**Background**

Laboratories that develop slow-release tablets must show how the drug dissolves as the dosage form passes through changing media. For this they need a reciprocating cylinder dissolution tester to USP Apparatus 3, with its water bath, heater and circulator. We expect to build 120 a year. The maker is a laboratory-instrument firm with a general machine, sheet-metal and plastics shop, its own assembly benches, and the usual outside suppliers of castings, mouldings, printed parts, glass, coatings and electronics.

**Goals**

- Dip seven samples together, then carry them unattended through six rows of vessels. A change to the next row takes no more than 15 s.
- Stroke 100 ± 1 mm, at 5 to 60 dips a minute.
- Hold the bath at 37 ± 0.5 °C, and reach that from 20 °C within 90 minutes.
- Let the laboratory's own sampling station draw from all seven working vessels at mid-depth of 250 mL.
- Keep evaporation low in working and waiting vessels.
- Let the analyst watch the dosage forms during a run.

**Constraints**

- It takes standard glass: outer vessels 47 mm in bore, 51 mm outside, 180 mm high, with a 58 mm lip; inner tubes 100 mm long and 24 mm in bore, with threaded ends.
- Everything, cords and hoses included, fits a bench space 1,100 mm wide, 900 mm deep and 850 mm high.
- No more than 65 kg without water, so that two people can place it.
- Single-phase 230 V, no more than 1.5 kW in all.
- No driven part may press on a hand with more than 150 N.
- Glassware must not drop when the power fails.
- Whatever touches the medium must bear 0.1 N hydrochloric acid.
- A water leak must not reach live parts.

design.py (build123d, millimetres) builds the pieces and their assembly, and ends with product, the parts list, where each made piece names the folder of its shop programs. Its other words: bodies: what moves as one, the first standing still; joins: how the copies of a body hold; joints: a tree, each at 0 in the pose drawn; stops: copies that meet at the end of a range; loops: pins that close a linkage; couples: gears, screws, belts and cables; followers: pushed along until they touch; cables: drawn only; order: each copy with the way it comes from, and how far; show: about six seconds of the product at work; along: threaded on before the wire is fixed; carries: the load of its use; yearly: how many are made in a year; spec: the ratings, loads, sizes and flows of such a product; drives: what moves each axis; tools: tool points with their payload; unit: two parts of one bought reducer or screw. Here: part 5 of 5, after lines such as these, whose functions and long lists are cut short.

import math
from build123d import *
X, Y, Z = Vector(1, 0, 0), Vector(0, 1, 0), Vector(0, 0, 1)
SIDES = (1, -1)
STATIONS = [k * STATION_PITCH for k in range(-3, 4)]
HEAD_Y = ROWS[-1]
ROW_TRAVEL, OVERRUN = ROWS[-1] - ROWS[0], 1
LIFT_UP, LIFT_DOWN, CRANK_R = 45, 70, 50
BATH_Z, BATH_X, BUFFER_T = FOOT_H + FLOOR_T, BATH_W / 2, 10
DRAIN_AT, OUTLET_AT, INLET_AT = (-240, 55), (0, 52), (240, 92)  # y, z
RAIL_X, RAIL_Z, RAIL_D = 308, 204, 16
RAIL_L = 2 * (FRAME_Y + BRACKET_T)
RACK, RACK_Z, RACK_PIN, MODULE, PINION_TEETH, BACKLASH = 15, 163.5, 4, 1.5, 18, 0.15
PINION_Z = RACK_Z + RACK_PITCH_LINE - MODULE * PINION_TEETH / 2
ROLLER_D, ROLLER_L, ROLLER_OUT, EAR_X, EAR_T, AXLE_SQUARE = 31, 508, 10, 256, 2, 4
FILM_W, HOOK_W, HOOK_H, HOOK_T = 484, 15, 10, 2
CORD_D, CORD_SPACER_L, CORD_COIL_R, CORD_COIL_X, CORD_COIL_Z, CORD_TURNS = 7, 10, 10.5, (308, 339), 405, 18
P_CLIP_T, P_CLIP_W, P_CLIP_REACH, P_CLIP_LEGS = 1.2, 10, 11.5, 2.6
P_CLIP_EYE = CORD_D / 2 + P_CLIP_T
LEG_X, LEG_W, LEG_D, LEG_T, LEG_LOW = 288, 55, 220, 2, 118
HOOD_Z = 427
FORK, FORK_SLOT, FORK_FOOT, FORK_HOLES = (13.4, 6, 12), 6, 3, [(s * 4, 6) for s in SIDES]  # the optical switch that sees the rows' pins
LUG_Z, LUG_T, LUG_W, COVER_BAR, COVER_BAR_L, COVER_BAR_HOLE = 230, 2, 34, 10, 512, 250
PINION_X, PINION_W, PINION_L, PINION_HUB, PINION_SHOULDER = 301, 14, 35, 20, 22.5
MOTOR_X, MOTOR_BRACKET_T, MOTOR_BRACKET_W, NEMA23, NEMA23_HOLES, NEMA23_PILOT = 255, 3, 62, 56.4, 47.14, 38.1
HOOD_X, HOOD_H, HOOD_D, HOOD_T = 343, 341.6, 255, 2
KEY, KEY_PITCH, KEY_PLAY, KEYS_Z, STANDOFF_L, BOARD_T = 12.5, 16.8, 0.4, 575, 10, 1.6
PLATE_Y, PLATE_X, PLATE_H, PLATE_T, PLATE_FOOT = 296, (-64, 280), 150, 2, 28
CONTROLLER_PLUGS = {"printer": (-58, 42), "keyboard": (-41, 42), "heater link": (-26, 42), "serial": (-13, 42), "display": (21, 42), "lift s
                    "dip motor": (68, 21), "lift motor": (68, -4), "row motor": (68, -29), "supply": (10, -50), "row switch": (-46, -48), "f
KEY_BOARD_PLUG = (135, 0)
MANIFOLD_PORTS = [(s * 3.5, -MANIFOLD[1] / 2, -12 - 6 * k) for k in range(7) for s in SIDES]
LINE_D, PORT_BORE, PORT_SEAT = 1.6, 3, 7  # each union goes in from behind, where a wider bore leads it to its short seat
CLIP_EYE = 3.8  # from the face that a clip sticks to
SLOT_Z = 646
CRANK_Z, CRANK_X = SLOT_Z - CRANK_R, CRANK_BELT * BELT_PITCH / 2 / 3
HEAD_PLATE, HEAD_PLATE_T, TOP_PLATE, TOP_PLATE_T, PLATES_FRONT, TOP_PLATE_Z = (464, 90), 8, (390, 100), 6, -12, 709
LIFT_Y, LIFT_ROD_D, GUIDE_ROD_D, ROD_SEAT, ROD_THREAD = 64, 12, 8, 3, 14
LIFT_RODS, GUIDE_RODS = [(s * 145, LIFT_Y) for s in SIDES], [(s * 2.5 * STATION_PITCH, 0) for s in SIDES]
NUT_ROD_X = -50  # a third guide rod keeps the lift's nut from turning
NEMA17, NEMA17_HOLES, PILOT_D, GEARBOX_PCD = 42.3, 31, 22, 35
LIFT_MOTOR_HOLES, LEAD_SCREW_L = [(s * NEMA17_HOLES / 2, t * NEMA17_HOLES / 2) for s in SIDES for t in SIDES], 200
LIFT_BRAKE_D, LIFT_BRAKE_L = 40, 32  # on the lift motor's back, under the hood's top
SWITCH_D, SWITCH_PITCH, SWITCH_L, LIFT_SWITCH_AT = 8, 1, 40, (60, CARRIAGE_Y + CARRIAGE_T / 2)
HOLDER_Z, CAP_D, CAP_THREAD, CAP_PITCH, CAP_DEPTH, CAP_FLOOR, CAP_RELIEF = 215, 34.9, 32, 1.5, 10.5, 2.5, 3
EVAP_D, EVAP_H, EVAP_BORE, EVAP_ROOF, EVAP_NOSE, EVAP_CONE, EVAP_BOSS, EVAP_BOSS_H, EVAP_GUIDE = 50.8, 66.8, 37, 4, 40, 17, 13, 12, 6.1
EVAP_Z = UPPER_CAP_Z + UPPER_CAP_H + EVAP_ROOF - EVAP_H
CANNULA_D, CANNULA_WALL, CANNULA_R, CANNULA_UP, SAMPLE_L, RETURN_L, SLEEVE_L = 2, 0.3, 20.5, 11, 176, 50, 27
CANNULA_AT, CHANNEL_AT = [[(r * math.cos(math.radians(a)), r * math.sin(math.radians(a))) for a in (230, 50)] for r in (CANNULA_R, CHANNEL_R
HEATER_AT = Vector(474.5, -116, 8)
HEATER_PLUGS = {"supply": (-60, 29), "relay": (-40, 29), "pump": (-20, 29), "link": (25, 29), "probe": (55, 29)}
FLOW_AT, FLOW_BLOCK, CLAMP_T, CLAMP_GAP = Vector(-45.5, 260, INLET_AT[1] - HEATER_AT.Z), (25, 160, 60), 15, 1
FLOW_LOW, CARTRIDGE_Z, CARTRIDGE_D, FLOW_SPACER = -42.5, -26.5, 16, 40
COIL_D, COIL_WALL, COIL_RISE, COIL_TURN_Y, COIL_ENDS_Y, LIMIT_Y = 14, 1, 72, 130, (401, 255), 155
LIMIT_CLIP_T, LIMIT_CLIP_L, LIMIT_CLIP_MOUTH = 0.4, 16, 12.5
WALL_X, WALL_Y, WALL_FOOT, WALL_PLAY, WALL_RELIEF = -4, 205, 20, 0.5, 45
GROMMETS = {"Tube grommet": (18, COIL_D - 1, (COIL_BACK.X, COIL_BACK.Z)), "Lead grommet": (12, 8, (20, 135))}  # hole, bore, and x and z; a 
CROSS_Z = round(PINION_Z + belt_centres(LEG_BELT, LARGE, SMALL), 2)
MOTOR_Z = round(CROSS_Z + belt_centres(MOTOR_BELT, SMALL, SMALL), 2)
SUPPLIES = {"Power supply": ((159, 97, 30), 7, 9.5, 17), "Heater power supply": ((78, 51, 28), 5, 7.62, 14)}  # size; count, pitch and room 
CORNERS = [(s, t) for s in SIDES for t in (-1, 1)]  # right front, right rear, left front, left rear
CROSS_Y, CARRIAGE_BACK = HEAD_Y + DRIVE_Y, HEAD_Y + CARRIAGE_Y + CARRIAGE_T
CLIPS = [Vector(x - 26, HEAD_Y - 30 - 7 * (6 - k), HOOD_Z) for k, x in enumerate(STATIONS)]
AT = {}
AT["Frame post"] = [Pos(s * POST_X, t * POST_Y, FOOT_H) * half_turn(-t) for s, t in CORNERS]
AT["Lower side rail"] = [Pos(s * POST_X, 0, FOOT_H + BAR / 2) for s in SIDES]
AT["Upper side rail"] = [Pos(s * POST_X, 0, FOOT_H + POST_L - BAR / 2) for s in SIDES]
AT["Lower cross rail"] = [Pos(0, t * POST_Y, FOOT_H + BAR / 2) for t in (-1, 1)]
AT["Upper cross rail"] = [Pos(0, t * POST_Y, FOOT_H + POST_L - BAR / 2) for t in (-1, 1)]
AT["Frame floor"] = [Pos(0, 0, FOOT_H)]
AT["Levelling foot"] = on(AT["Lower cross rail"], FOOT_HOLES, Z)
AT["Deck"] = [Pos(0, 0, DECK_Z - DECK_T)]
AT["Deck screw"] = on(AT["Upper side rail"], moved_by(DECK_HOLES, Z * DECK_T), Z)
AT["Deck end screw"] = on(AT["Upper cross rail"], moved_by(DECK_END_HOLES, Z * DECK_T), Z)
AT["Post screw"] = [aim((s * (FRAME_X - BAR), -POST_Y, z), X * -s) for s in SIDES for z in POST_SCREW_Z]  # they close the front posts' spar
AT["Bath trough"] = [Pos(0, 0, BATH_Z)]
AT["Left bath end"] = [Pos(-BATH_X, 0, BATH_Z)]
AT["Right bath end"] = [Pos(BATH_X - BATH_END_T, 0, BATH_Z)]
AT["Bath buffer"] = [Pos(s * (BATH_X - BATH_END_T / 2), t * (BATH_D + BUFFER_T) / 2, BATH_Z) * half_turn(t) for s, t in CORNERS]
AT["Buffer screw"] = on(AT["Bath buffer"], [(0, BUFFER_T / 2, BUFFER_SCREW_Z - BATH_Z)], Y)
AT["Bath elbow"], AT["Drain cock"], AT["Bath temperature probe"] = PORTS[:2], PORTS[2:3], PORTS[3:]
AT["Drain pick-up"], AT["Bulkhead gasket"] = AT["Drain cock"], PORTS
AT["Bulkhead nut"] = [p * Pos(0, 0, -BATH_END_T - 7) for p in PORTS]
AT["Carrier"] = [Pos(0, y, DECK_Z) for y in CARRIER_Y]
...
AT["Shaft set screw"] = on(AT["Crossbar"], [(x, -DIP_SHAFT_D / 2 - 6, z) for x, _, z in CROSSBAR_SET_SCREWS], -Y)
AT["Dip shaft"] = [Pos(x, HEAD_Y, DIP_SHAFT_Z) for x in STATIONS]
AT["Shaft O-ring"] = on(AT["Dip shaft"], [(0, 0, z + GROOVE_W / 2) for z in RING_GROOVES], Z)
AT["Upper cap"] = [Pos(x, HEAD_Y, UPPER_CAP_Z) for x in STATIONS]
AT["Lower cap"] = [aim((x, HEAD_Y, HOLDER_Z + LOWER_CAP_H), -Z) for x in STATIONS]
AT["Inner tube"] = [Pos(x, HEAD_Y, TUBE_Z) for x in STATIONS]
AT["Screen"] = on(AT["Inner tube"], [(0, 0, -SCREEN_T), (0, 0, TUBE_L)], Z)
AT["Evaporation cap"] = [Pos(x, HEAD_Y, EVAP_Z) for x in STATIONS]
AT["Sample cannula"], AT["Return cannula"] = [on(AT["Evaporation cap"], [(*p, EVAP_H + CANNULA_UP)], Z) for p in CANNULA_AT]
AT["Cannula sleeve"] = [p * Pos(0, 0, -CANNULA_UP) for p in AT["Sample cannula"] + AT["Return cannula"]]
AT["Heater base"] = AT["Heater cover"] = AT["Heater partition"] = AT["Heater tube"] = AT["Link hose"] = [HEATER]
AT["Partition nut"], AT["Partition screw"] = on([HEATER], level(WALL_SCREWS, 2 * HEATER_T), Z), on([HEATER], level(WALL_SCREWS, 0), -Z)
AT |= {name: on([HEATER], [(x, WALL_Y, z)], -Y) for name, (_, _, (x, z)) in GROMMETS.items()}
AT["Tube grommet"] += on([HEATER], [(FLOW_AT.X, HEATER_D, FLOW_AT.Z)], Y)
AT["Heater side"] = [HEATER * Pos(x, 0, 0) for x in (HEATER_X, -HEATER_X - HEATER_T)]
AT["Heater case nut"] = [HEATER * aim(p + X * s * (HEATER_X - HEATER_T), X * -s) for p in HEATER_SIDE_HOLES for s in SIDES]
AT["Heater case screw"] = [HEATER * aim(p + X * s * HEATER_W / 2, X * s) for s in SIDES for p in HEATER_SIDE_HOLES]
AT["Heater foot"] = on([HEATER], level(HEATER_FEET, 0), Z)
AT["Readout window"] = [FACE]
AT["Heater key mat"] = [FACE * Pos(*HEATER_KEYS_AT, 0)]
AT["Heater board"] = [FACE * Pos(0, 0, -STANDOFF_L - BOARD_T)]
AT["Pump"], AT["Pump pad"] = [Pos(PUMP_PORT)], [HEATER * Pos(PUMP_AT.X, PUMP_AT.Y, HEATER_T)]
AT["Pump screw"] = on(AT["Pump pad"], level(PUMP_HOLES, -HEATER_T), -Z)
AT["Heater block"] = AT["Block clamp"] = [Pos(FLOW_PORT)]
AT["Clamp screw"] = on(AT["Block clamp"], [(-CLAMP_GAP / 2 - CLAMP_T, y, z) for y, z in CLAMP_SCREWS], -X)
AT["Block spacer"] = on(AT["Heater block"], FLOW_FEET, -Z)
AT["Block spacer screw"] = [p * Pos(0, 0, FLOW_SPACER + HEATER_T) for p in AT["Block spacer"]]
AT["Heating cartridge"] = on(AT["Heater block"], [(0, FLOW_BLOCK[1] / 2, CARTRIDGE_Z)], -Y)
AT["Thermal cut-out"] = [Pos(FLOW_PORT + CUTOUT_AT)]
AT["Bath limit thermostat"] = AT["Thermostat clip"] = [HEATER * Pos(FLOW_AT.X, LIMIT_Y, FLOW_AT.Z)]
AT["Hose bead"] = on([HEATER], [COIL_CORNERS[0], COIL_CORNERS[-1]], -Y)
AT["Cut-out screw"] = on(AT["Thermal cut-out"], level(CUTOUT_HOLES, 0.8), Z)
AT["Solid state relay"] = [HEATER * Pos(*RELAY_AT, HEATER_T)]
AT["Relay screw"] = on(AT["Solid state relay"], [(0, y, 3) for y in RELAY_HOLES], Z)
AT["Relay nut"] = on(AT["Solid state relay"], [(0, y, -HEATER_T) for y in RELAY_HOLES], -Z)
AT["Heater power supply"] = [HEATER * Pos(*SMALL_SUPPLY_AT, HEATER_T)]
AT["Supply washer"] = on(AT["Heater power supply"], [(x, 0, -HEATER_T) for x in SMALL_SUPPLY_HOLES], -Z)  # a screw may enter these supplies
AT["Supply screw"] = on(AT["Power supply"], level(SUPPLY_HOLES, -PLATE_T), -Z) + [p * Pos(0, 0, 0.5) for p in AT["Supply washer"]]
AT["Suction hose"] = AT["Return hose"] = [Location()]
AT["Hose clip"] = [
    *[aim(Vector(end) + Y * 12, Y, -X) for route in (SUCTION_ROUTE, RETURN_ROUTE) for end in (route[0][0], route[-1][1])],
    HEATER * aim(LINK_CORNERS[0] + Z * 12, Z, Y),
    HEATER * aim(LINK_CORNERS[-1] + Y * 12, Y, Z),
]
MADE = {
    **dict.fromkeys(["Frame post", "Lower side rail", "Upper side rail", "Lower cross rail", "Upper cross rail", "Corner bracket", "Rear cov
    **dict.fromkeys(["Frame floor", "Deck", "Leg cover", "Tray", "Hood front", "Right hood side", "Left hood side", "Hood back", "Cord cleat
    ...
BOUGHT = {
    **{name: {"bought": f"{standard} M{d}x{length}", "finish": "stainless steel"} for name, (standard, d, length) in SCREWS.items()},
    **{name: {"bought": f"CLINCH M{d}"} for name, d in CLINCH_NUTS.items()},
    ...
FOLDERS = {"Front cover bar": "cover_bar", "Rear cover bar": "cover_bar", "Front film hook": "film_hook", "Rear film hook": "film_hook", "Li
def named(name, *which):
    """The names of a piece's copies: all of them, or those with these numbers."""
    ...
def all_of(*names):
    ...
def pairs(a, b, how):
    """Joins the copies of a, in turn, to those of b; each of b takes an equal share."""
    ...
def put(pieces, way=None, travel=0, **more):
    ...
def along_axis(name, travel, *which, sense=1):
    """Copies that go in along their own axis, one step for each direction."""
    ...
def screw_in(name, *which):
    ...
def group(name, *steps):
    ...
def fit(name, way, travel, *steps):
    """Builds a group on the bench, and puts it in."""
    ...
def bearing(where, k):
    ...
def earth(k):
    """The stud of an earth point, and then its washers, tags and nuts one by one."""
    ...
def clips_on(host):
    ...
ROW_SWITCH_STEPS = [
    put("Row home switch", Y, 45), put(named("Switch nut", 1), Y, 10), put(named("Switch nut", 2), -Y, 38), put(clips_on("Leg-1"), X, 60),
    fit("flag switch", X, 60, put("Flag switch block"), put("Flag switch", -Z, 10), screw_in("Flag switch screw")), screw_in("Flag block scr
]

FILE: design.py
def side_unit(k):
    """A leg with its rail, rack, pinion and corner brackets: 1 on the right, 2 on the left."""
    out, two, four = X * SIDES[k - 1], (2 * k - 1, 2 * k), range(4 * k - 3, 4 * k + 1)
    ends = list(zip(two, (-Y, Y)))
    return fit(
        f"side unit {k}", out, 120,
        put(named("Leg", k)), put(named("Leg cap", k), Z, 10), put("Manifold stud", -X, 15) if k == 1 else [],
        *[fit(f"bush block {n}", out, 60, put(named("Bush block", n)), put(named("Rail bush", n), Y, 40)) for n in two],
        screw_in("Leg face screw", *four), put(named("Bar lug", *two), -out, 10), screw_in("Bush block screw", *four),
        put(named("Leg spacer", *two), out, 60), screw_in("Leg spacer screw", *two),
        *(ROW_SWITCH_STEPS if k == 1 else []),
        put(named("Rail", k), -Y, 660),
        fit(f"rack {k}", -Y, 660, put(named("Rack", k)), put(named("Rack pin", k), -Y, 12), put("Row flag", Z, 10) if k == 1 else []),
        put(named("Pinion axle", k), out, 60), screw_in("Axle screw", k),
        fit(f"pinion {k}", out, 60, put(named("Pinion", k)), put(bearing("Pinion", two[0]), -out, 8), put(bearing("Pinion", two[1]), out, 8), put(named("Pinion pulley", k), out, 25), screw_in("Pulley set screw", k)),
        screw_in("Axle end screw", k),
        *[fit(f"bracket {n}", way, 25, put(named("Corner bracket", n)), put(named("Row bumper", n), -way, 8)) for n, way in ends],
        screw_in("Rack screw", k), screw_in("Rail set screw", *two),
    )


def crank(k):
    """A disc with its roller goes on once the belt is on both pulleys."""
    return fit(
        f"crank {k}", -Y, 30,
        put(named("Crank disc", k)), put(named("Disc pin", k), -Y, 12), put(named("Roller spacer", k), -Y, 8), put(named("Crank roller", k), -Y, 8), screw_in("Crank pin screw", k),
    ) + screw_in("Disc screw", *range(3 * k - 2, 3 * k + 1))


def station(k):
    return fit(
        f"evaporation cap {k}", -Z, 90,
        put(named("Evaporation cap", k)), put(named("Sample cannula", k), Z, SAMPLE_L), put(named("Return cannula", k), Z, RETURN_L), put(named("Cannula sleeve", k, k + 7), Z, 14),
    ) + put(named("Shaft O-ring", 2 * k - 1, 2 * k), in_place="opened") + fit(
        f"holder {k}", -Z, 130,
        put(named("Lower cap", k)), put(named("Screen", 2 * k - 1), Z, 14), put(named("Inner tube", k), Z, 14), put(named("Screen", 2 * k), Z, 5), put(named("Upper cap", k), Z, 14),
    )


def bulkhead_fitting(copy, k):
    return put(named("Bulkhead gasket", k), X, 30) + put([copy], X, 45) + put(named("Bulkhead nut", k), -X, 32)


FRAME = [
    put("Frame floor"), put(named("Lower cross rail", 1), -Y, 20), put(named("Lower cross rail", 2), Y, 20), put(named("Lower side rail", 1), X, 20), put(named("Lower side rail", 2), -X, 20),
    put("Frame post", Z, 20), put("Upper cross rail", Z, 20), put("Upper side rail", Z, 20),
]
CARRIAGE_STEPS = [
    put("Carriage plate"), put("Lift bush", Y, 30), put("Lift lug", Y, 32), screw_in("Carriage screw"),
    put("Dip home switch", Y, 45), put(named("Switch nut", 5), -Y, 22), put(named("Switch nut", 6), Y, 15), put(all_of("Dip gearmotor", "Dip gearmotor shaft"), Y, 30),
    # the rear bearing is pressed up to the shaft's head over a hollow anvil; the front one goes on last, by both rings, with head and housing backed
    fit("crank bearing", Y, 30, put("Crank housing"), fit("crank shaft", Y, 50, put(bearing("Crank", 2)), put("Crank shaft", Y, 50)), put(bearing("Crank", 1), -Y, 30)),
    screw_in("Gearbox screw"), screw_in("Housing screw"), put(named("Shaft spacer", 3), -Y, 25),
    put("Crank pulley", -Y, 30), put("Crank belt", in_place="wound"), screw_in("Pulley set screw", 7, 8), crank(1), crank(2),
    fit("crossbar", -Y, 20, put("Crossbar"), put("Crossbar bush", Z, 46), put("Dip shaft", -Z, 20), screw_in("Shaft set screw")),
]
DRIVE_STEPS = [
    put("Head plate"), put("Shaft bush", Z, 10), put(all_of("Lift rod", "Guide rod"), Z, 8), screw_in("Rod screw", *range(1, 6)),
    put(named("Stop collar", 1, 2), Z, 245), screw_in("Collar set screw", 1, 2), put(named("Lift bumper", 1, 2), Z, 245),
    fit("lift nut", Z, 145, put("Nut block"), put("Seat switch", -Z, 15), put(named("Switch nut", 7), -Z, 32), put("Lead nut", -Z, 14), screw_in("Lead nut screw")),
    fit("carriage", Z, 395, *CARRIAGE_STEPS),
    put(named("Lift bumper", 3, 4), Z, 40), put(named("Stop collar", 3, 4), Z, 40), screw_in("Collar set screw", 3, 4),
    fit("top plate", Z, 40, put("Top plate"), put("Lift home switch", Z, 40), put(named("Switch nut", 3), -Z, 30), put(named("Switch nut", 4), Z, 12)), screw_in("Rod screw", *range(6, 11)),
    fit("lift motor", Z, LEAD_SCREW_L + 35, put("Motor cradle"), put(all_of("Lift motor", "Lead screw"), Z, LEAD_SCREW_L + 35), screw_in("Lift motor screw")), screw_in("Cradle screw"),
]
CROSS_SHAFT_STEPS = [
    put("Cross shaft"),
    fit(
        "row motor", X, 150,
        put("Motor bracket"), put("Bracket nut", Z, 8), put(all_of("Row motor", "Row motor shaft"), -X, 25), screw_in("Row motor screw"), put("Row motor nut", X, 12),
        put(named("Small pulley", 3), X, 25), screw_in("Pulley set screw", 5),
    ),
    put("Cross shaft pulley", X, 85), screw_in("Pulley set screw", 6), put("Motor belt", in_place="wound"),  # over the shaft's free end, before the stands close it
    *[
        fit(f"stand {k}", X * s, 60, put(named("Shaft stand", k)), put(bearing("Stand", 2 * k), X * s, 25), put(named("Stand sleeve", k), X * s, 20), put(bearing("Stand", 2 * k - 1), X * s, 8))
        + put(named("Shaft spacer", k), X * s, 30) + put(named("Small pulley", k), X * s, 25) + screw_in("Pulley set screw", 2 + k)
        for k, s in enumerate(SIDES, 1)
    ],
]
TRAY_STEPS = [
    put("Tray"), along_axis("Tray nut", 8), earth(2), put("Line clip", -Z, 10),
    fit("dip drive", Z, 110, *DRIVE_STEPS), screw_in("Head plate screw"),
    fit(
        "electronics", Z, 320,
        put("Electronics plate"), put("Plate nut", Z, 8), put("Controller standoff", -Y, 12), put(clips_on("Electronics plate-1")[:1], Y, 30), put(clips_on("Electronics plate-1")[1:], -Y, 10),
        put("Power supply", Y, 35), screw_in("Supply screw", 1, 2, 3, 4), put("Controller board", Y, 25), screw_in("Controller screw"),
    ),
    screw_in("Plate screw"), *[station(k) for k in range(1, 8)],
]
HOOD_STEPS = [
    put("Hood front"), put("Right hood side", X, 20), put("Left hood side", -X, 20), put("Hood nut", -Y, 8), along_axis("Printer nut", 8), put("Weld standoff", Y, 260), earth(3), put(clips_on("Hood front-1"), -Z, 350),
    put(all_of("Display", "Display glass"), Y, 260), put("Key mat", Y, 260), put("Keyboard board", Y, 260), screw_in("Board screw", *range(1, 13)), along_axis("Printer", 55), screw_in("Printer screw"),
]
BACK_STEPS = [
    put("Hood back"), put(named("Inlet nut", 1, 2), -Y, 8), earth(1),
    put(named("Mains inlet", 1), Y, 35), screw_in("Inlet screw", 1, 2), put(named("Signal socket", 1, 2), -Y, 15), put(named("Socket nut", 1, 2), Y, 12),
]
HEATER_STEPS = [
    put("Heater base"), along_axis("Heater case nut", 8, 5, 6, 7, 8), put("Relay nut", -Z, 8), put(named("Inlet nut", 3, 4), -Y, 8), put("Heater foot", -Z, 10), earth(4), put(named("Tube grommet", 2), Y, 10),
    put("Pump pad", Z, 190), put("Pump", -Y, 400), screw_in("Pump screw"),
    fit("partition", Z, 190, put("Heater partition"), put("Partition nut", Z, 8), earth(5), put(["Tube grommet-1", "Lead grommet-1"], -Y, 10)), screw_in("Partition screw"),
    put("Solid state relay", Z, 190), screw_in("Relay screw"),
    put(named("Mains inlet", 2), Y, 35), screw_in("Inlet screw", 3, 4), put(named("Signal socket", 3, 4), -Y, 15), put(named("Socket nut", 3, 4), Y, 12),
    group(
        "flow heater",
        put("Heater block"), put("Heating cartridge", -X, 15), fit("tube", -X, 15, put("Heater tube"), put("Hose bead", Y, 10)), put("Block clamp", -X, 15), screw_in("Clamp screw"),
        put(all_of("Bath limit thermostat", "Thermostat clip"), Z, 20),
        put("Block spacer", -Z, 10), put("Thermal cut-out", Z, 10), screw_in("Cut-out screw"), put(named("Earth tag")[-1:], Z, 10), put(named("Earth washer")[-1:], Z, 10), screw_in("Block earth screw"),
    ),
    put(["@flow heater"], path=[[0, -77, 0], [0, 0, 200]]), screw_in("Block spacer screw"), put("Heater power supply", -Y, 130), put("Supply washer", -Z, 10), screw_in("Supply screw", 5, 6),
    put("Link hose", in_place="threaded"), put(named("Hose clip", 5, 6), along="Link hose-1"),
    fit(
        "heater cover", Z, 200,
        put("Heater cover"), along_axis("Heater case nut", 8, 1, 2, 3, 4), along_axis("Heater standoff", 40), earth(6), along_axis("Readout window", 40, sense=-1), along_axis("Heater key mat", 40, sense=-1),
        along_axis("Heater board", 40, sense=-1), screw_in("Board screw", *range(13, 19)),
    ),
    *[fit(f"heater side {k}", X * s, 15, put(named("Heater side", k)), earth(6 + k)) for k, s in enumerate(SIDES, 1)], screw_in("Heater case screw"),
]
ORDER = [
    *FRAME, put("Levelling foot", -Z, 20), screw_in("Post screw"),
    fit("bath", Z, 200, put("Bath trough"), put("Left bath end", -X, 10), put("Right bath end", X, 10), put(named("Bath buffer", 1, 3), -Y, 10), put(named("Bath buffer", 2, 4), Y, 10)),
    *[bulkhead_fitting(copy, k) for k, copy in enumerate(all_of("Bath elbow", "Drain cock", "Bath temperature probe"), 1)],
    put("Drain pick-up", -X, 15), screw_in("Buffer screw"), put("Deck", Z, 10), screw_in("Deck screw"), screw_in("Deck end screw"),
    *[fit(f"carrier {k}", Z, 200, put(named("Carrier", k)), put(named("Carrier post", *range(4 * k - 3, 4 * k + 1)), -Z, 10), screw_in("Carrier screw", *range(4 * k - 3, 4 * k + 1))) for k in (1, 2, 3)],
    put("Vessel", Z, 185), side_unit(1), side_unit(2), screw_in("Lower bracket screw"),
    along_axis("Roller ear", 10, 1, 2), screw_in("Upper bracket screw", 1, 2),
    *[put([f"Roller axle-{k}", f"Cover roller-{k}"], path=[[-8, 0, 0], [0, y, 0]]) for k, y in ((1, -40), (2, 40))], put(named("Roller ear", 3, 4), -X, 30), screw_in("Upper bracket screw", 3, 4), put("Tension wheel", -X, 6),
    put("Front cover bar", -Y, 440), put("Rear cover bar", Y, 70), screw_in("Cover bar screw"),     *[fit(f"film hook {k}", Z, 15, put([hook]), put(named("Film lip", k), Z, 10)) for k, hook in enumerate(all_of("Front film hook", "Rear film hook"), 1)],
    fit("manifold", -X, 15, put("Manifold"), put("Line union", Y, RETURN_L), put("Union sleeve", -Y, 14)), put("Manifold nut", -X, 10),
    fit("head", Z, 255, *TRAY_STEPS), screw_in("Tray screw"),
    put("Stand shim", Z, 320), fit("cross shaft", Z, 320, *CROSS_SHAFT_STEPS), screw_in("Stand screw"), screw_in("Motor bracket screw"),
    put("Leg belt", in_place="wound"), put(named("Leg cover", 1), X, 55), put(named("Leg cover", 2), -X, 55), screw_in("Leg cover screw"),
    fit("hood", Z, 350, *HOOD_STEPS), screw_in("Hood screw"), fit("back", Y, 40, *BACK_STEPS), screw_in("Back screw"),
    fit("heater", Z, 750, *HEATER_STEPS),
    *[fit(name.lower(), Y, 40, put(name), put(named("Hose clip", k, k + 1), along=name + "-1")) for name, k in (("Suction hose", 1), ("Return hose", 3))], put("Signal plug", Y, 15),
    fit("cord cleat", Y, 45, put("Cord cleat"), along_axis("Cord clip", 12, 3, 4), screw_in("Cleat clip screw")), screw_in("Cleat screw"), put("Cord connector", Y, 25), put("Mains plug", Y, 25),
    put("Cord spacer", Y, 20), along_axis("Cord clip", 12, 1), along_axis("Cord clip", 12, 2), screw_in("Cord clip screw"),
]

STATION_NUMBERS, ROLLERS = range(1, len(STATIONS) + 1), ("front roller", "rear roller")
BODIES = {
    "base": ["Frame floor-1"],
    "bridge": all_of(
        "Leg", "Leg cap", "Bush block", "Rail bush", "Leg face screw", "Bar lug", "Bush block screw", "Front cover bar", "Rear cover bar", "Cover bar screw", "Leg spacer", "Leg spacer screw", "Leg cover",
        "Leg cover screw", "Pinion axle", "Axle screw", "Axle end screw", "Pinion bearing inner", "Leg belt", "Motor belt", "Shaft stand", "Stand screw", "Stand bearing outer", "Motor bracket",
        "Motor bracket screw", "Row motor", "Row motor screw", "Row motor nut", "Row home switch", "Tray", "Hood front", "Right hood side", "Left hood side", "Tray screw", "Tray nut", "Hood screw", "Hood nut",
        "Hood back", "Back screw", "Display", "Display glass", "Key mat", "Keyboard board", "Printer", "Printer screw", "Printer nut", "Electronics plate", "Plate nut", "Plate screw", "Controller standoff",
        "Controller board", "Controller screw", "Power supply", "Manifold", "Manifold stud", "Manifold nut", "Line clip", "Head plate", "Top plate", "Head plate screw", "Shaft bush", "Lift rod", "Guide rod", "Rod screw",
        "Lift bumper", "Stop collar", "Collar set screw", "Lift motor", "Lift motor screw", "Lift home switch", "Stand shim", "Stand sleeve", "Bracket nut", "Weld standoff", "Line union", "Cable clip",
        "Front film hook", "Rear film hook", "Film lip", "Cord connector", "Cord spacer", "Cord clip screw", "Union sleeve", "Motor cradle", "Cradle screw", "Flag switch block", "Flag block screw", "Flag switch", "Flag switch screw",
    ) + [copy for name, n in (("Board screw", 12), ("Mains inlet", 1), ("Inlet screw", 2), ("Inlet nut", 2), ("Signal socket", 2), ("Socket nut", 2), ("Signal plug", 1), ("Cord clip", 2),
                              ("Supply screw", 4), ("Switch nut", 4)) for copy in named(name)[:n]] + [copy for stacked in EARTH_COPIES[:3] for copy in stacked],
    "lift nut": all_of("Nut block", "Lead nut", "Lead nut screw", "Seat switch") + named("Switch nut", 7),
    "carriage": all_of("Carriage plate", "Lift bush", "Carriage screw", "Lift lug", "Dip gearmotor", "Crank housing", "Gearbox screw", "Housing screw", "Crank bearing outer", "Crank belt", "Dip home switch") + named("Switch nut", 5, 6),
    **{
        body: shaft + [f"{name}-{k}" for name in ("Crank pulley", "Crank disc", "Disc pin", "Roller spacer", "Crank roller", "Crank pin screw")] + named("Disc screw", *range(3 * k - 2, 3 * k + 1)) + named("Pulley set screw", 6 + k)
        for k, body, shaft in ((1, "left crank", ["Dip gearmotor shaft-1"]), (2, "right crank", ["Crank shaft-1", "Shaft spacer-3", *named("Crank bearing inner")]))
    },
    "crossbar": all_of("Crossbar", "Crossbar bush", "Shaft set screw", "Dip shaft", "Shaft O-ring", "Upper cap", "Lower cap", "Inner tube", "Screen"),
    **{f"cap {k}": [f"{name}-{k}" for name in ("Evaporation cap", "Sample cannula", "Return cannula")] + named("Cannula sleeve", k, k + 7) for k in STATION_NUMBERS},
    **{f"{side} pinion": [f"Pinion-{k}", f"Pinion pulley-{k}", f"Pulley set screw-{k}", *named("Pinion bearing outer", 2 * k - 1, 2 * k)] for k, side in ((1, "right"), (2, "left"))},
    "cross shaft": all_of("Cross shaft", "Cross shaft pulley", "Stand bearing inner") + named("Small pulley", 1, 2) + named("Shaft spacer", 1, 2) + named("Pulley set screw", 3, 4, 6),
    "row rotor": ["Row motor shaft-1", "Small pulley-3", "Pulley set screw-5"],
    "lift screw": ["Lead screw-1"],
    **{body: named("Cover roller", k) for k, body in enumerate(ROLLERS, 1)},
}
JOINS = [
    # the frame, the legs and the hood are TIG welded, the standoffs stud welded
    *[[f"Frame post-{n}", f"{rail}-{k}", "weld"] for n, (s, t) in enumerate(CORNERS, 1) for rail, k in (("Lower side rail", 1 + (s < 0)), ("Upper side rail", 1 + (s < 0)), ("Lower cross rail", 1 + (t > 0)), ("Upper cross rail", 1 + (t > 0)))],
    *pairs(all_of("Lower side rail", "Lower cross rail"), "Frame floor", "weld"),
    *pairs("Leg cap", "Leg", "weld"),
    *pairs("Manifold stud", ["Leg-1"], "weld"),
    *pairs(all_of("Right hood side", "Left hood side"), "Hood front", "weld"),
    *pairs("Weld standoff", "Hood front", "weld"),
    *pairs("Heater standoff", "Heater cover", "weld"),
    *pairs("Earth weld stud", all_of("Heater cover", "Heater side"), "weld"),
    # the bath is joined with gap-filling acrylic cement
    *pairs(all_of("Left bath end", "Right bath end"), "Bath trough", "glue"),
    *pairs("Bath buffer", all_of("Right bath end", "Left bath end"), "glue"),
    ["Bath trough-1", "Frame floor-1", "rests"],
    *pairs("Carrier post", "Bath trough", "rests"),
    *pairs("Vessel", "Carrier", "rests"),
    *pairs(all_of("Front film hook", "Rear film hook"), all_of("Front cover bar", "Rear cover bar"), "rests"),
    *pairs("Film lip", all_of("Front film hook", "Rear film hook"), "glue"),
    ["Drain pick-up-1", "Drain cock-1", "press"],
    ["Cord connector-1", "Mains inlet-1", "press"],
    *pairs("Row bumper", "Corner bracket", "glue"),
    *pairs("Lift bumper", "Stop collar", "glue"),
    *pairs("Rack pin", "Rack", "press"),
    *pairs("Tension wheel", "Roller axle", "press"),
    *pairs("Row flag", ["Rack-1"], "press"),
    # the ball bushes are set in retaining compound
    *pairs("Rail bush", "Bush block", "glue"),
    *pairs("Crossbar bush", "Crossbar", "glue"),
    *pairs("Pinion bearing outer", "Pinion", "press"),
    *pairs("Stand bearing outer", "Shaft stand", "press"),
    *pairs("Crank bearing outer", "Crank housing", "press"),
    # the inner rings are a light push fit, drawn line to line
    *pairs("Pinion bearing inner", "Pinion axle", "press"),
    *pairs("Stand bearing inner", "Cross shaft", "press"),
    *pairs("Crank bearing inner", "Crank shaft", "press"),
    # clinch nuts and studs, which are pressed in before the coat
    *pairs("Bracket nut", "Motor bracket", "press"),
    *pairs("Tray nut", "Tray", "press"),
    *pairs("Hood nut", "Hood front", "press"),
    *pairs("Printer nut", "Right hood side", "press"),
    *pairs("Inlet nut", all_of("Hood back", "Heater base"), "press"),
    *pairs("Main earth stud", all_of("Hood back", "Tray", "Heater base"), "press"),
    *pairs("Earth stud", all_of("Hood front", "Heater partition"), "press"),
    *pairs(all_of("Plate nut", "Controller standoff"), "Electronics plate", "press"),
    # the lines, the dip drive and the stations
    *pairs("Line clip", "Tray", "glue"),
    *pairs("Cable clip", CLIP_HOSTS, "glue"),
    *pairs("Line union", "Manifold", "press"),
    *pairs("Union sleeve", "Line union", "press"),
    *pairs("Shaft bush", "Head plate", "press"),
    *pairs("Disc pin", "Crank disc", "press"),
    *pairs("Shaft O-ring", "Dip shaft", "press"),
    *pairs("Shaft O-ring", "Upper cap", "press"),
    *pairs("Sample cannula", "Evaporation cap", "press"),
    *pairs("Return cannula", "Evaporation cap", "press"),
    *pairs("Cannula sleeve", all_of("Sample cannula", "Return cannula"), "press"),
    # the heater
    *pairs("Heater case nut", all_of("Heater cover", "Heater base"), "press"),
    *pairs("Relay nut", "Heater base", "press"),
    *pairs("Partition nut", "Heater partition", "press"),
    *pairs(["Tube grommet-1", "Lead grommet-1"], "Heater partition", "snap"),
    ["Tube grommet-2", "Heater base-1", "snap"],
    *pairs(all_of("Heater tube", "Heating cartridge"), "Block clamp", "clamp"),
    ["Thermostat clip-1", "Heater tube-1", "clamp"],
    ["Bath limit thermostat-1", "Thermostat clip-1", "crimp"],
    *pairs("Hose bead", "Heater tube", "weld"),  # TIG, without filler
    *pairs("Heater foot", "Heater base", "glue"),
    ["Readout window-1", "Heater cover-1", "glue"],
    *pairs("Hose clip", all_of("Suction hose", "Return hose", "Link hose"), "clamp"),
    *pairs(["Bath elbow-1", "Pump-1", "Bath elbow-2", "Heater tube-1", "Pump-1", "Heater tube-1"], all_of("Suction hose", "Return hose", "Link hose"), "press"),
]


def joint(name, kind, on_body, moves, at, axis, **more):
    return {"name": name, "type": kind, "on": on_body, "moves": moves, "at": list(at), "axis": list(axis), **more}


_, END = None, "end"  # in a lead's corners: keep the last coordinate, or take that of the far end


def cable(d, finish, *corners, bend=4):
    """A lead through corners that are rounded to so many diameters; a body's name holds for the corners after it."""
    path, last = [], corners[1]
    for corner in corners:
        if isinstance(corner, str):
            body = corner
        else:
            last = Vector([old if new is _ else far if new is END else new for old, new, far in zip(last, corner, corners[-1])])
            path.append((body, last))
    ways = [(b[1] - a[1]).normalized() for a, b in zip(path, path[1:])]
    through = [(*path[0], ways[0])]
    for (body, p), a, b in zip(path[1:], ways, ways[1:]):
        back = bend * d * math.tan(math.radians(a.get_angle(b)) / 2)
        through += [(body, p - a * back, a), (body, p + b * back, b)]
    through.append((*path[-1], ways[-1]))
    kept = [t for t, before in zip(through, [None, *through]) if not before or (t[1] - before[1]).dot(t[2]) > 0.5]
    return {"d": d, "finish": finish, "through": [[body, [round(v, 2) for v in p], [round(v, 3) for v in way]] for body, p, way in kept]}


def spot(copy, *at):
    """A point given in a copy's own axes."""
    name, k = copy.rsplit("-", 1)
    return (AT[name][int(k) - 1] * Pos(*at)).position


def controller(plug, pin=0):
    x, y = CONTROLLER_PLUGS[plug]
    return spot("Controller board-1", x + pin, y, BOARD_T)


def heater_board(plug):
    """The plug, and the first corner behind it."""
    return [spot("Heater board-1", *HEATER_PLUGS[plug], z) for z in (0, -20)]


def inlet(k, pole):
    return spot(f"Mains inlet-{k}", *{"live": (-7, 14), "neutral": (7, 14), "earth": (0, -11.5)}[pole], -32)


def terminal(supply, k):
    """Terminal k of a power supply, counted from the middle one."""
    (length, w, h), count, pitch, step = SUPPLIES[supply]
    return spot(supply + "-1", length / 2 - step / 2 - 1, k * pitch, h - 10.5)


def motor_socket(copy, side, length):
    return spot(copy, 0, -side / 2 - 5, 5.5 - length)


def switch_tail(copy):
    return spot(copy, 0, 0, -SWITCH_L)


def in_heater(*corners):
    return [[v if v in (_, END) else v + shift for v, shift in zip(p, HEATER_AT)] for p in corners]


def film_edges():
    return [
        cable(0.4, "clear", body, roller.position + (x, 0, ROLLER_D / 2 + 0.2), "bridge", bar.position + (x, t * HOOK_W / 2, COVER_BAR / 2 - HOOK_T))
        for body, roller, bar, t in zip(ROLLERS, AT["Cover roller"], COVER_BARS, (-1, 1)) for x in (-FILM_W / 2, FILM_W / 2)
    ]

def coiled_cord(k, finish, to_hood, from_cleat):
    """A cord that runs to its clip on the hood, down its coil to its clip on the cleat, and on. At the front row the coil is drawn to three times its closed length."""
    hood, cleat = [spot(clip, -P_CLIP_REACH, 0, P_CLIP_EYE) for clip in named("Cord clip", k, k + 2)]
    middle, coil = Vector(CORD_COIL_X[k - 1], (hood.Y + cleat.Y) / 2, CORD_COIL_Z), []
    for quarter in range(4 * CORD_TURNS + 1):
        out = X.rotate(Axis.Z, 90 * quarter) * SIDES[k - 1]
        at = middle + out * CORD_COIL_R - Z * (CORD_D + 0.2) * quarter / 4
        coil.append(["bridge" if quarter <= 2 * CORD_TURNS else "base", [round(v, 2) for v in at], [round(v, 3) for v in Z.cross(out)]])
    lead = cable(CORD_D, finish, "bridge", *to_hood, hood - Z * P_CLIP_W / 2)
    lead["through"] += coil + cable(CORD_D, finish, "base", cleat + Z * P_CLIP_W / 2, *from_cleat)["through"]
    return lead


def sampling_lines():
    """Two lines from each cap: a coloured end, then a clear run through the station's clip to the manifold. A loop under the hood pays out the cap's rise and fall."""
    colours = ["#c8202c", "#e8e8e8", "#2f7fd0", "#5a3c9a", "#d8d420", "#e8e8e8", "#2a9a48"]
    lines, up = [], Vector(-0.65, 0, 0.76)
    for k, (x, colour, clip) in enumerate(zip(STATIONS, colours, CLIPS)):
        for (u, v), side, port in zip(CANNULA_AT, (-1, 1), MANIFOLD_PORTS[2 * k:]):
            cap, start, eye = f"cap {k + 1}", Vector(x + u, HEAD_Y + v, EVAP_Z + EVAP_H + SLEEVE_L), clip + (0, side, -CLIP_EYE)
            marked, end = start + (-14, 0, 28), spot("Manifold-1", *port) - Y * SLEEVE_L
            lines.append({"d": 2.4, "finish": colour + " plastic", "through": [[cap, list(start), [0, 0, 1]], ["bridge", list(marked), list(up)]]})
            run = cable(LINE_D, "clear", "bridge", eye - X * 4, (end.X - 45, eye.Y, eye.Z), (end.X - 12, eye.Y, end.Z), (end.X, eye.Y, end.Z), end + Y * 8)
            loop = [(marked + (-10, 28, 16), Y), (marked + (-19, 46, 18), -X), (marked + (-28, 28, 20), -Y), (eye + (-16, 12, -2), -Y)]
            run["through"][:0] = [["bridge", list(marked), list(up)], *[["bridge", list(p), list(way)] for p, way in loop]]
            lines.append(run)
    return lines


BLACK, GREY, BROWN, BLUE, GREEN = "black rubber", "grey plastic", "brown plastic", "blue plastic", "#7fae2a plastic"
# Rails
#   Mains, 230 V, fuse F 2 A: the switched inlet in the hood's back feeds the 24 V supply. Its cord is clipped to the hood and to the cleat, and coiled between them.
#     Earth goes under a nut of its own on the back's stud, and from a second nut to the tray, the supply's case and the hood; the coat is masked under every tag.
#   24 V, 6.5 A, fuse 5 A on the controller: a relay feeds the three drivers, each with a four-core lead: DRV8825 modules at 1.5 A peak for the row and the lift, a TMC5160 at 1.7 A rms for the dip.
#     The stop key, or a loose keyboard lead, clears a latch that drops the relay; only the start key sets it again. A suppressor clamps the drivers' side, which also feeds the TMC5160's logic.
#     A second relay drops with the first, and lays 4.7 ohms across each of the dip's windings, so that the crossbar only sinks, at under 0.1 m/s. The lift's brake is fed with the drivers, by two more cores in its motor's lead, and closes when they drop.
#     Three home switches, the flag switch and the seat switch take 24 V, and each pulls its input low when made; a broken lead holds the axis.
#     Gates pass the row's steps only with lift and crank at the top; the dip's, and the lift's downward, only within 1.5 of a row's flag and with the carriage seated on its nut.
#   5 V, 2 A: the controller's converter feeds its logic, the keyboard (I2C), the display (ribbon) and the printer (serial).
#   Heater mains, 230 V, fuse T 5 A: its own inlet, then the block's 120 C cut-out, the water's 60 C limit, the solid state relay and the 800 W cartridge, on its own silicone leads, in series.
#     Earth goes under a nut of its own on the base's stud; from a second to the partition, the supply's case and the bare block, which clamps cartridge and water tube; from a third to cover and sides.
#   Heater 24 V, 1.1 A: its small supply feeds the heater board, which switches the pump and the relay, reads the bath probe and talks to the controller by the link cable.
ROOF_Z = HOOD_Z + HOOD_H - HOOD_T - CLIP_EYE
EARTH_TAGS = [spot(tag, 14, 0, 2.5) for tag in named("Earth tag")]
SOCKETS, PLUGS = [spot(copy, 0, 0, -10) for copy in named("Signal socket")], [spot(copy, 0, 0, 38) for copy in named("Signal plug")]
CUTOUT_TABS, LIMIT_TABS = [[spot(copy, s * 4.5, 0, z + 20) for s in SIDES] for copy, z in (("Thermal cut-out-1", 0), ("Bath limit thermostat-1", COIL_D / 2 + LIMIT_CLIP_T))]
LEAD_WAYS = [(GROMMETS["Lead grommet"][2][0] + x, WALL_Y - 20, GROMMETS["Lead grommet"][2][1] + z) for x, z in ((0, -2), (-1.8, 1), (1.8, 1))]
RELAY_LOAD = [spot("Solid state relay-1", s * 14, 22, 25.5) for s in SIDES]
CARTRIDGE_ENDS = [spot("Heater block-1", s * 3.5, -FLOW_BLOCK[1] / 2, CARTRIDGE_Z) for s in SIDES]
CABLES = [  # but for the sampling lines and the films
    # mains, earth and 24 V in the hood; loops let the back be drawn off
    cable(2, BROWN, "bridge", inlet(1, "live"), (_, 255, _), (_, _, END), (_, 330, _), (END, _, _), terminal("Power supply", -3)),
    cable(2, BLUE, "bridge", inlet(1, "neutral"), (_, 262, _), (_, _, END), (_, 330, _), (END, _, _), terminal("Power supply", -2)),
    cable(2, GREEN, "bridge", inlet(1, "earth"), (_, 250, _), (316, _, _), (_, _, 526), (END, END, _), EARTH_TAGS[0]),
    cable(2, GREEN, "bridge", EARTH_TAGS[1], (268, _, _), (_, END, END), EARTH_TAGS[2]),
    cable(2, GREEN, "bridge", EARTH_TAGS[4], (_, 337, 472), (222, 340, 580), (END, END, 690), EARTH_TAGS[5]),
    cable(2, GREEN, "bridge", EARTH_TAGS[3], (210, _, _), (_, 337, END), (END, _, _), terminal("Power supply", -1)),
    cable(2.4, "red plastic", "bridge", controller("supply", 2), (_, 334, _), (END, _, END), terminal("Power supply", 2)),
    cable(2.4, BLACK, "bridge", controller("supply", -2), (_, 331, _), (END, _, END), terminal("Power supply", 1)),
    # motors and switches; three leads hang in loops from their clips to the carriage and the lift's nut
    cable(4, GREY, "bridge", controller("row motor"), (_, 326, _), (_, _, 452), (290, _, _), (_, 230, _), (245, 205, _), (240, 178, 464), (END, END, 466), motor_socket("Row motor-1", NEMA23, 56)),
    cable(4, GREY, "bridge", controller("lift motor"), (_, 336, _), (-10, _, 560), (END, _, END), motor_socket("Lift motor-1", NEMA17, 40)),
    cable(2, BLACK, "bridge", motor_socket("Lift motor-1", NEMA17, 40) + X * 5, (_, 310, _), (END, _, END), spot("Lift motor-1", 0, -LIFT_BRAKE_D / 2, -40 - LIFT_BRAKE_L / 2)),  # on to the brake
    cable(4, GREY, "bridge", controller("dip motor"), (_, 334, _), (LOOPS_X[0], _, 580), (_, PLATE_Y + PLATE_T + CLIP_EYE, _), (_, _, 472), (END, END, _), "carriage", motor_socket("Dip gearmotor-1", NEMA17, 84)),
    cable(3, BLACK, "bridge", controller("lift switch"), (_, 322, _), (_, _, 680), (END, _, 732), (_, END, _), switch_tail("Lift home switch-1"), bend=3.2),
    cable(3, BLACK, "bridge", controller("dip switch"), (_, 320, _), (LOOPS_X[1], _, 596), (_, PLATE_Y - CLIP_EYE, _), (_, _, 480), (END, _, _), "carriage", (_, _, END), switch_tail("Dip home switch-1")),
    cable(3, BLACK, "bridge", controller("seat switch"), (_, 326, _), (LOOPS_X[2], _, 604), (_, PLATE_Y - CLIP_EYE, _), (_, _, 470), (END, END, _), "lift nut", switch_tail("Seat switch-1")),
    cable(
        3, BLACK, "bridge", controller("row switch"), (_, 320, _), (_, _, 446), (300, _, 458), (331, LEG_LEADS_Y[0], _), (_, _, 408), (LEG_X + LEG_T + CLIP_EYE, _, 375), (_, _, END), (END, 266, _),
        switch_tail("Row home switch-1"),
    ),
    cable(
        2.7, BLACK, "bridge", controller("flag switch"), (_, 320, _), (_, _, 442), (294, _, 453), (326, LEG_LEADS_Y[1], _), (_, _, 408), (LEG_X + LEG_T + CLIP_EYE, _, 375), (_, _, END), (END, 216, _),
        spot("Flag switch-1", 0, FORK_HOLES[0][1] + FORK[1] / 2, -FORK_FOOT / 2),
    ),
    # keyboard, display and printer, whose leads stay with the hood; the two sockets
    cable(4, GREY, "bridge", controller("keyboard"), (_, 324, _), (_, _, 640), (ROOF_LEADS_X[0], _, ROOF_Z), (_, 130, _), (_, _, END), spot("Keyboard board-1", *KEY_BOARD_PLUG, 0)),
    cable(1, GREY, "bridge", controller("display"), (_, 328, _), (_, _, 640), (ROOF_LEADS_X[1], _, ROOF_Z), (_, 125, _), (_, _, END), spot("Display-1", ROOF_LEADS_X[1], 0, -10)),
    cable(4, GREY, "bridge", controller("printer"), (_, 324, _), (_, _, 630), (ROOF_LEADS_X[2], _, ROOF_Z), (_, END, _), (_, _, 582), spot("Printer-1", 0, 0, -50)),
    cable(3, GREY, "bridge", controller("heater link"), (_, 320, _), (_, _, 592), (END, 312, _), (_, 316, END), SOCKETS[0]),
    cable(3, GREY, "bridge", controller("serial"), (_, 318, _), (_, _, END), (END, _, _), SOCKETS[1]),
    # outside: the mains cord, the link to the heater, and the bath's probe
    coiled_cord(1, BLACK, [spot("Cord connector-1", 0, -38, CORD_SPACER_L + P_CLIP_EYE)], [(_, _, END), (370, END, _), spot("Mains plug-1", 0, 0, 62)]),
    coiled_cord(2, GREY, [PLUGS[0], (_, 415, _), (_, _, 540), (END, END, 490)], [(_, _, 150), (_, 368, 100), (_, _, CORD_D / 2), (END, _, _), (_, _, END), PLUGS[1]]),
    cable(4, GREY, "base", spot("Bath temperature probe-1", 0, 0, 14), (298, _, _), (_, _, 2), (_, 330, _), (550, _, _), (_, _, 120), (END, _, END), PLUGS[2]),
    # mains in the heater
    cable(2, BROWN, "base", inlet(2, "live"), *in_heater((_, 300, _), (END, END, 145)), CUTOUT_TABS[0]),
    cable(2, BROWN, "base", CUTOUT_TABS[1], *in_heater((_, _, 135), (END, END, _)), LIMIT_TABS[1]),
    cable(2, BROWN, "base", LIMIT_TABS[0], *in_heater((_, _, 125), (0, _, _), (END, END, 60)), RELAY_LOAD[1]),
    cable(2, "brown silicone", "base", RELAY_LOAD[0], *in_heater((_, _, 45), (20, 168, _), (-20, 165, END), (END, _, _)), CARTRIDGE_ENDS[0]),
    cable(2, "blue silicone", "base", inlet(2, "neutral"), *in_heater((_, 300, _), (-75, 250, _), (_, 165, END), (END, _, _)), CARTRIDGE_ENDS[1]),
    cable(2, BROWN, "base", inlet(2, "live"), *in_heater((_, 310, _), (-14, 250, 125), (_, 170, 70), (END, END, 45)), terminal("Heater power supply", 2)),
    cable(2, BLUE, "base", inlet(2, "neutral"), *in_heater((_, 310, _), (-17, 250, 135), (_, 170, 80), (END, END, 50)), terminal("Heater power supply", 1)),
    # earth in the heater
    cable(2, GREEN, "base", inlet(2, "earth"), *in_heater((_, 314, _), (-76, _, _), (_, END, END)), EARTH_TAGS[6]),
    cable(2, GREEN, "base", EARTH_TAGS[8], *in_heater((_, _, 60), (-13, 348, _), (_, _, END), (_, 200, _), (END, 185, _)), EARTH_TAGS[14]),
    cable(2, GREEN, "base", EARTH_TAGS[7], *in_heater((END, _, _), (_, 300, END)), EARTH_TAGS[9]),
    cable(2, GREEN, "base", EARTH_TAGS[10], *in_heater((_, 190, _), (END, END, 55)), terminal("Heater power supply", 0)),
    cable(2, GREEN, "base", EARTH_TAGS[11], *in_heater((_, _, 80), (_, 348, END), (END, _, _)), EARTH_TAGS[17]),
    *[cable(2, GREEN, "base", EARTH_TAGS[15 + k], (_, _, END), EARTH_TAGS[12 + k]) for k in (0, 1)],
    # 24 V and signals in the heater; three leads pass the partition's grommet
    cable(3, GREY, "base", *heater_board("supply"), *in_heater((_, 55, 50), (END, END, _)), terminal("Heater power supply", -1.5)),
    cable(3, GREY, "base", *heater_board("relay"), *in_heater((0, 50, 45), (END, END, _)), spot("Solid state relay-1", 0, -22, 23.5)),
    cable(3, BLACK, "base", *heater_board("pump"), *in_heater((15, 60, 60), LEAD_WAYS[0], (_, 222, _), (END, _, END)), spot("Pump-1", 0, -84, 0)),
    cable(3, GREY, "base", *heater_board("link"), *in_heater((25, 60, 70), LEAD_WAYS[1], (_, 240, _), (END, 320, END)), SOCKETS[2]),
    cable(3, GREY, "base", *heater_board("probe"), *in_heater((50, 60, 70), LEAD_WAYS[2], (_, 240, _), (28, 320, 170), (END, 334, END)), SOCKETS[3]),
    *sampling_lines(),
    *film_edges(),
]
MM_PER_DEGREE = math.pi * MODULE * PINION_TEETH / 360

product = {
    "name": "Reciprocating cylinder dissolution tester, a Cartesian laboratory robot",
    "yearly": 120,
    "pieces": {
        **{name: {"folder": FOLDERS.get(name, name.lower().replace(" ", "_")), "material": material, "finish": finish} for name, (material, finish) in MADE.items()},
        **BOUGHT,
    },
    "bodies": BODIES,
    "joins": JOINS,
    "joints": [
        joint("row", "slide", "base", "bridge", (RAIL_X, HEAD_Y, RAIL_Z), Y, range=[-ROW_TRAVEL - OVERRUN, OVERRUN], after={"lift": LIFT_UP}),
        joint("lift", "slide", "bridge", "lift nut", (NUT_ROD_X, HEAD_Y + LIFT_Y, AT["Nut block"][0].position.Z), Z, range=[-LIFT_DOWN, LIFT_UP]),
        # the carriage stays behind on whatever is in the holders' way; its two rods stand on the bridge
        joint("carriage float", "slide", "lift nut", "carriage", (LIFT_RODS[0][0], HEAD_Y + LIFT_Y, CRANK_Z), Z, range=[0, LIFT_DOWN + LIFT_UP], after={"lift": -LIFT_DOWN}),
        joint("dip", "hinge", "carriage", "left crank", (-CRANK_X, CARRIAGE_BACK, CRANK_Z), Y),
        joint("right crank", "hinge", "carriage", "right crank", (CRANK_X, CARRIAGE_BACK, CRANK_Z), Y),
        # the crossbar rides on the carriage's crank rollers, but its two guide rods stand on the bridge
        joint("stroke", "slide", "carriage", "crossbar", (GUIDE_RODS[0][0], HEAD_Y, SLOT_Z), Z, range=[-2 * CRANK_R, 0]),
        joint("right pinion", "hinge", "bridge", "right pinion", (PINION_X, CROSS_Y, PINION_Z), X),
        joint("left pinion", "hinge", "bridge", "left pinion", (-PINION_X, CROSS_Y, PINION_Z), X),
        joint("cross shaft", "hinge", "bridge", "cross shaft", (0, CROSS_Y, CROSS_Z), X),
        joint("row rotor", "hinge", "bridge", "row rotor", (MOTOR_X, CROSS_Y, MOTOR_Z), X),
        joint("lift screw", "hinge", "bridge", "lift screw", (0, HEAD_Y + LIFT_Y, TOP_PLATE_Z), Z),
        *[joint(f"cap {k}", "slide", "crossbar", f"cap {k}", (x, HEAD_Y, EVAP_Z + EVAP_H), Z, range=[0, 106]) for k, x in enumerate(STATIONS, 1)],
        *[joint(body, "hinge", "base", body, place.position, X) for body, place in zip(ROLLERS, AT["Cover roller"])],
    ],
    "stops": [
        {"joint": "row", "at": OVERRUN, "between": ["Leg-1", "Row bumper-2"]},
        {"joint": "row", "at": -ROW_TRAVEL - OVERRUN, "between": ["Leg-1", "Row bumper-1"]},
        {"joint": "lift", "at": LIFT_UP, "between": ["Lift bush-1", "Lift bumper-3"]},
        {"joint": "lift", "at": -LIFT_DOWN, "between": ["Lift bush-1", "Lift bumper-1"]},
        {"joint": "carriage float", "at": 0, "between": ["Lift lug-1", "Nut block-1"]},
        {"joint": "carriage float", "at": LIFT_DOWN + LIFT_UP, "between": ["Lift bush-1", "Lift bumper-3"]},
    ],
    "loops": [{"between": ["crossbar", "left crank"], "at": [-CRANK_X, HEAD_Y + 6, SLOT_Z], "axis": [0, 1, 0], "type": "slot", "along": [1, 0, 0]}],

    "couples": [
        {"follows": "right pinion", "drive": "row", "ratio": 1 / MM_PER_DEGREE, "between": ["Pinion-1", "Rack-1"]},
        {"follows": "left pinion", "drive": "row", "ratio": 1 / MM_PER_DEGREE, "between": ["Pinion-2", "Rack-2"]},
        {"follows": "cross shaft", "drive": "right pinion", "between": ["Small pulley-1", "Pinion pulley-1"], "belt": "Leg belt-1"},
        {"follows": "cross shaft", "drive": "left pinion", "between": ["Small pulley-2", "Pinion pulley-2"], "belt": "Leg belt-2"},
        {"follows": "row rotor", "drive": "cross shaft", "between": ["Small pulley-3", "Cross shaft pulley-1"], "belt": "Motor belt-1"},
        {"follows": "right crank", "drive": "dip", "between": ["Crank pulley-2", "Crank pulley-1"], "belt": "Crank belt-1"},
        {"follows": "lift screw", "drive": "lift", "ratio": -180, "between": ["Lead screw-1", "Lead nut-1"], "unit": True},
        *[{"follows": body, "drive": "row", "ratio": -360 / (math.pi * ROLLER_D), "cable": True} for body in ROLLERS],  # the films wind on and off against the rollers' springs
    ],
    "followers": [{"joint": f"cap {k}", "between": [f"Evaporation cap-{k}", f"Vessel-{35 + k}"], "toward": -1} for k in STATION_NUMBERS],
    "drives": [
        {"joint": "row", "by": ["Row motor-1", "Row motor shaft-1"], "rated": 100, "peak": 120, "speed": 50},  # 0.71 x 1.16 N m x 2 on a radius of 13.5
        {"joint": "lift", "by": ["Lift motor-1", "Lead screw-1"], "rated": 100, "peak": 200, "speed": 30},
        {"joint": "dip", "by": ["Dip gearmotor-1", "Dip gearmotor shaft-1"], "rated": 2.5, "peak": 4, "speed": 360},
    ],
    "tools": [{"on": "Lower cap-4", "at": [0, HEAD_Y, HOLDER_Z], "payload_kg": 0.7}],
    "carries": [{"on": ["Bath trough-1"], "newtons": 450}],  # the water and the filled vessels
    "cables": CABLES,
    "order": [step for some in ORDER for step in some],
    "show": [
        {"move": {"lift": -LIFT_DOWN}, "seconds": 1},
        {"move": {"dip": 720}, "seconds": 2, "steady": True},
        {"move": {"lift": LIFT_UP}, "seconds": 1},
        {"move": {"row": -ROW_TRAVEL}, "seconds": 2},
    ],
    "spec": {
        "grams": 43500 + 5700 + 6000,
        "size": [None, RAIL_L + 2 * ROLLER_OUT + ROLLER_D, HOOD_Z + HOOD_H],
        "volts": 230,
        "watts": 460 + 820,  # the tester's rating, and the heater
        "hot": {"Heating cartridge-1": 150},
        "flows": [{"of": "water", "bar": 0.3, "in": [BATH_X - 18, *OUTLET_AT], "out": [BATH_X - 18, *INLET_AT], "bore": 8}],
        "work": [{"drive": "dip", "by": "motor", "out": "stroke", "travel": 2 * CRANK_R, "newtons": 35, "rated": 2500}],
    },
}
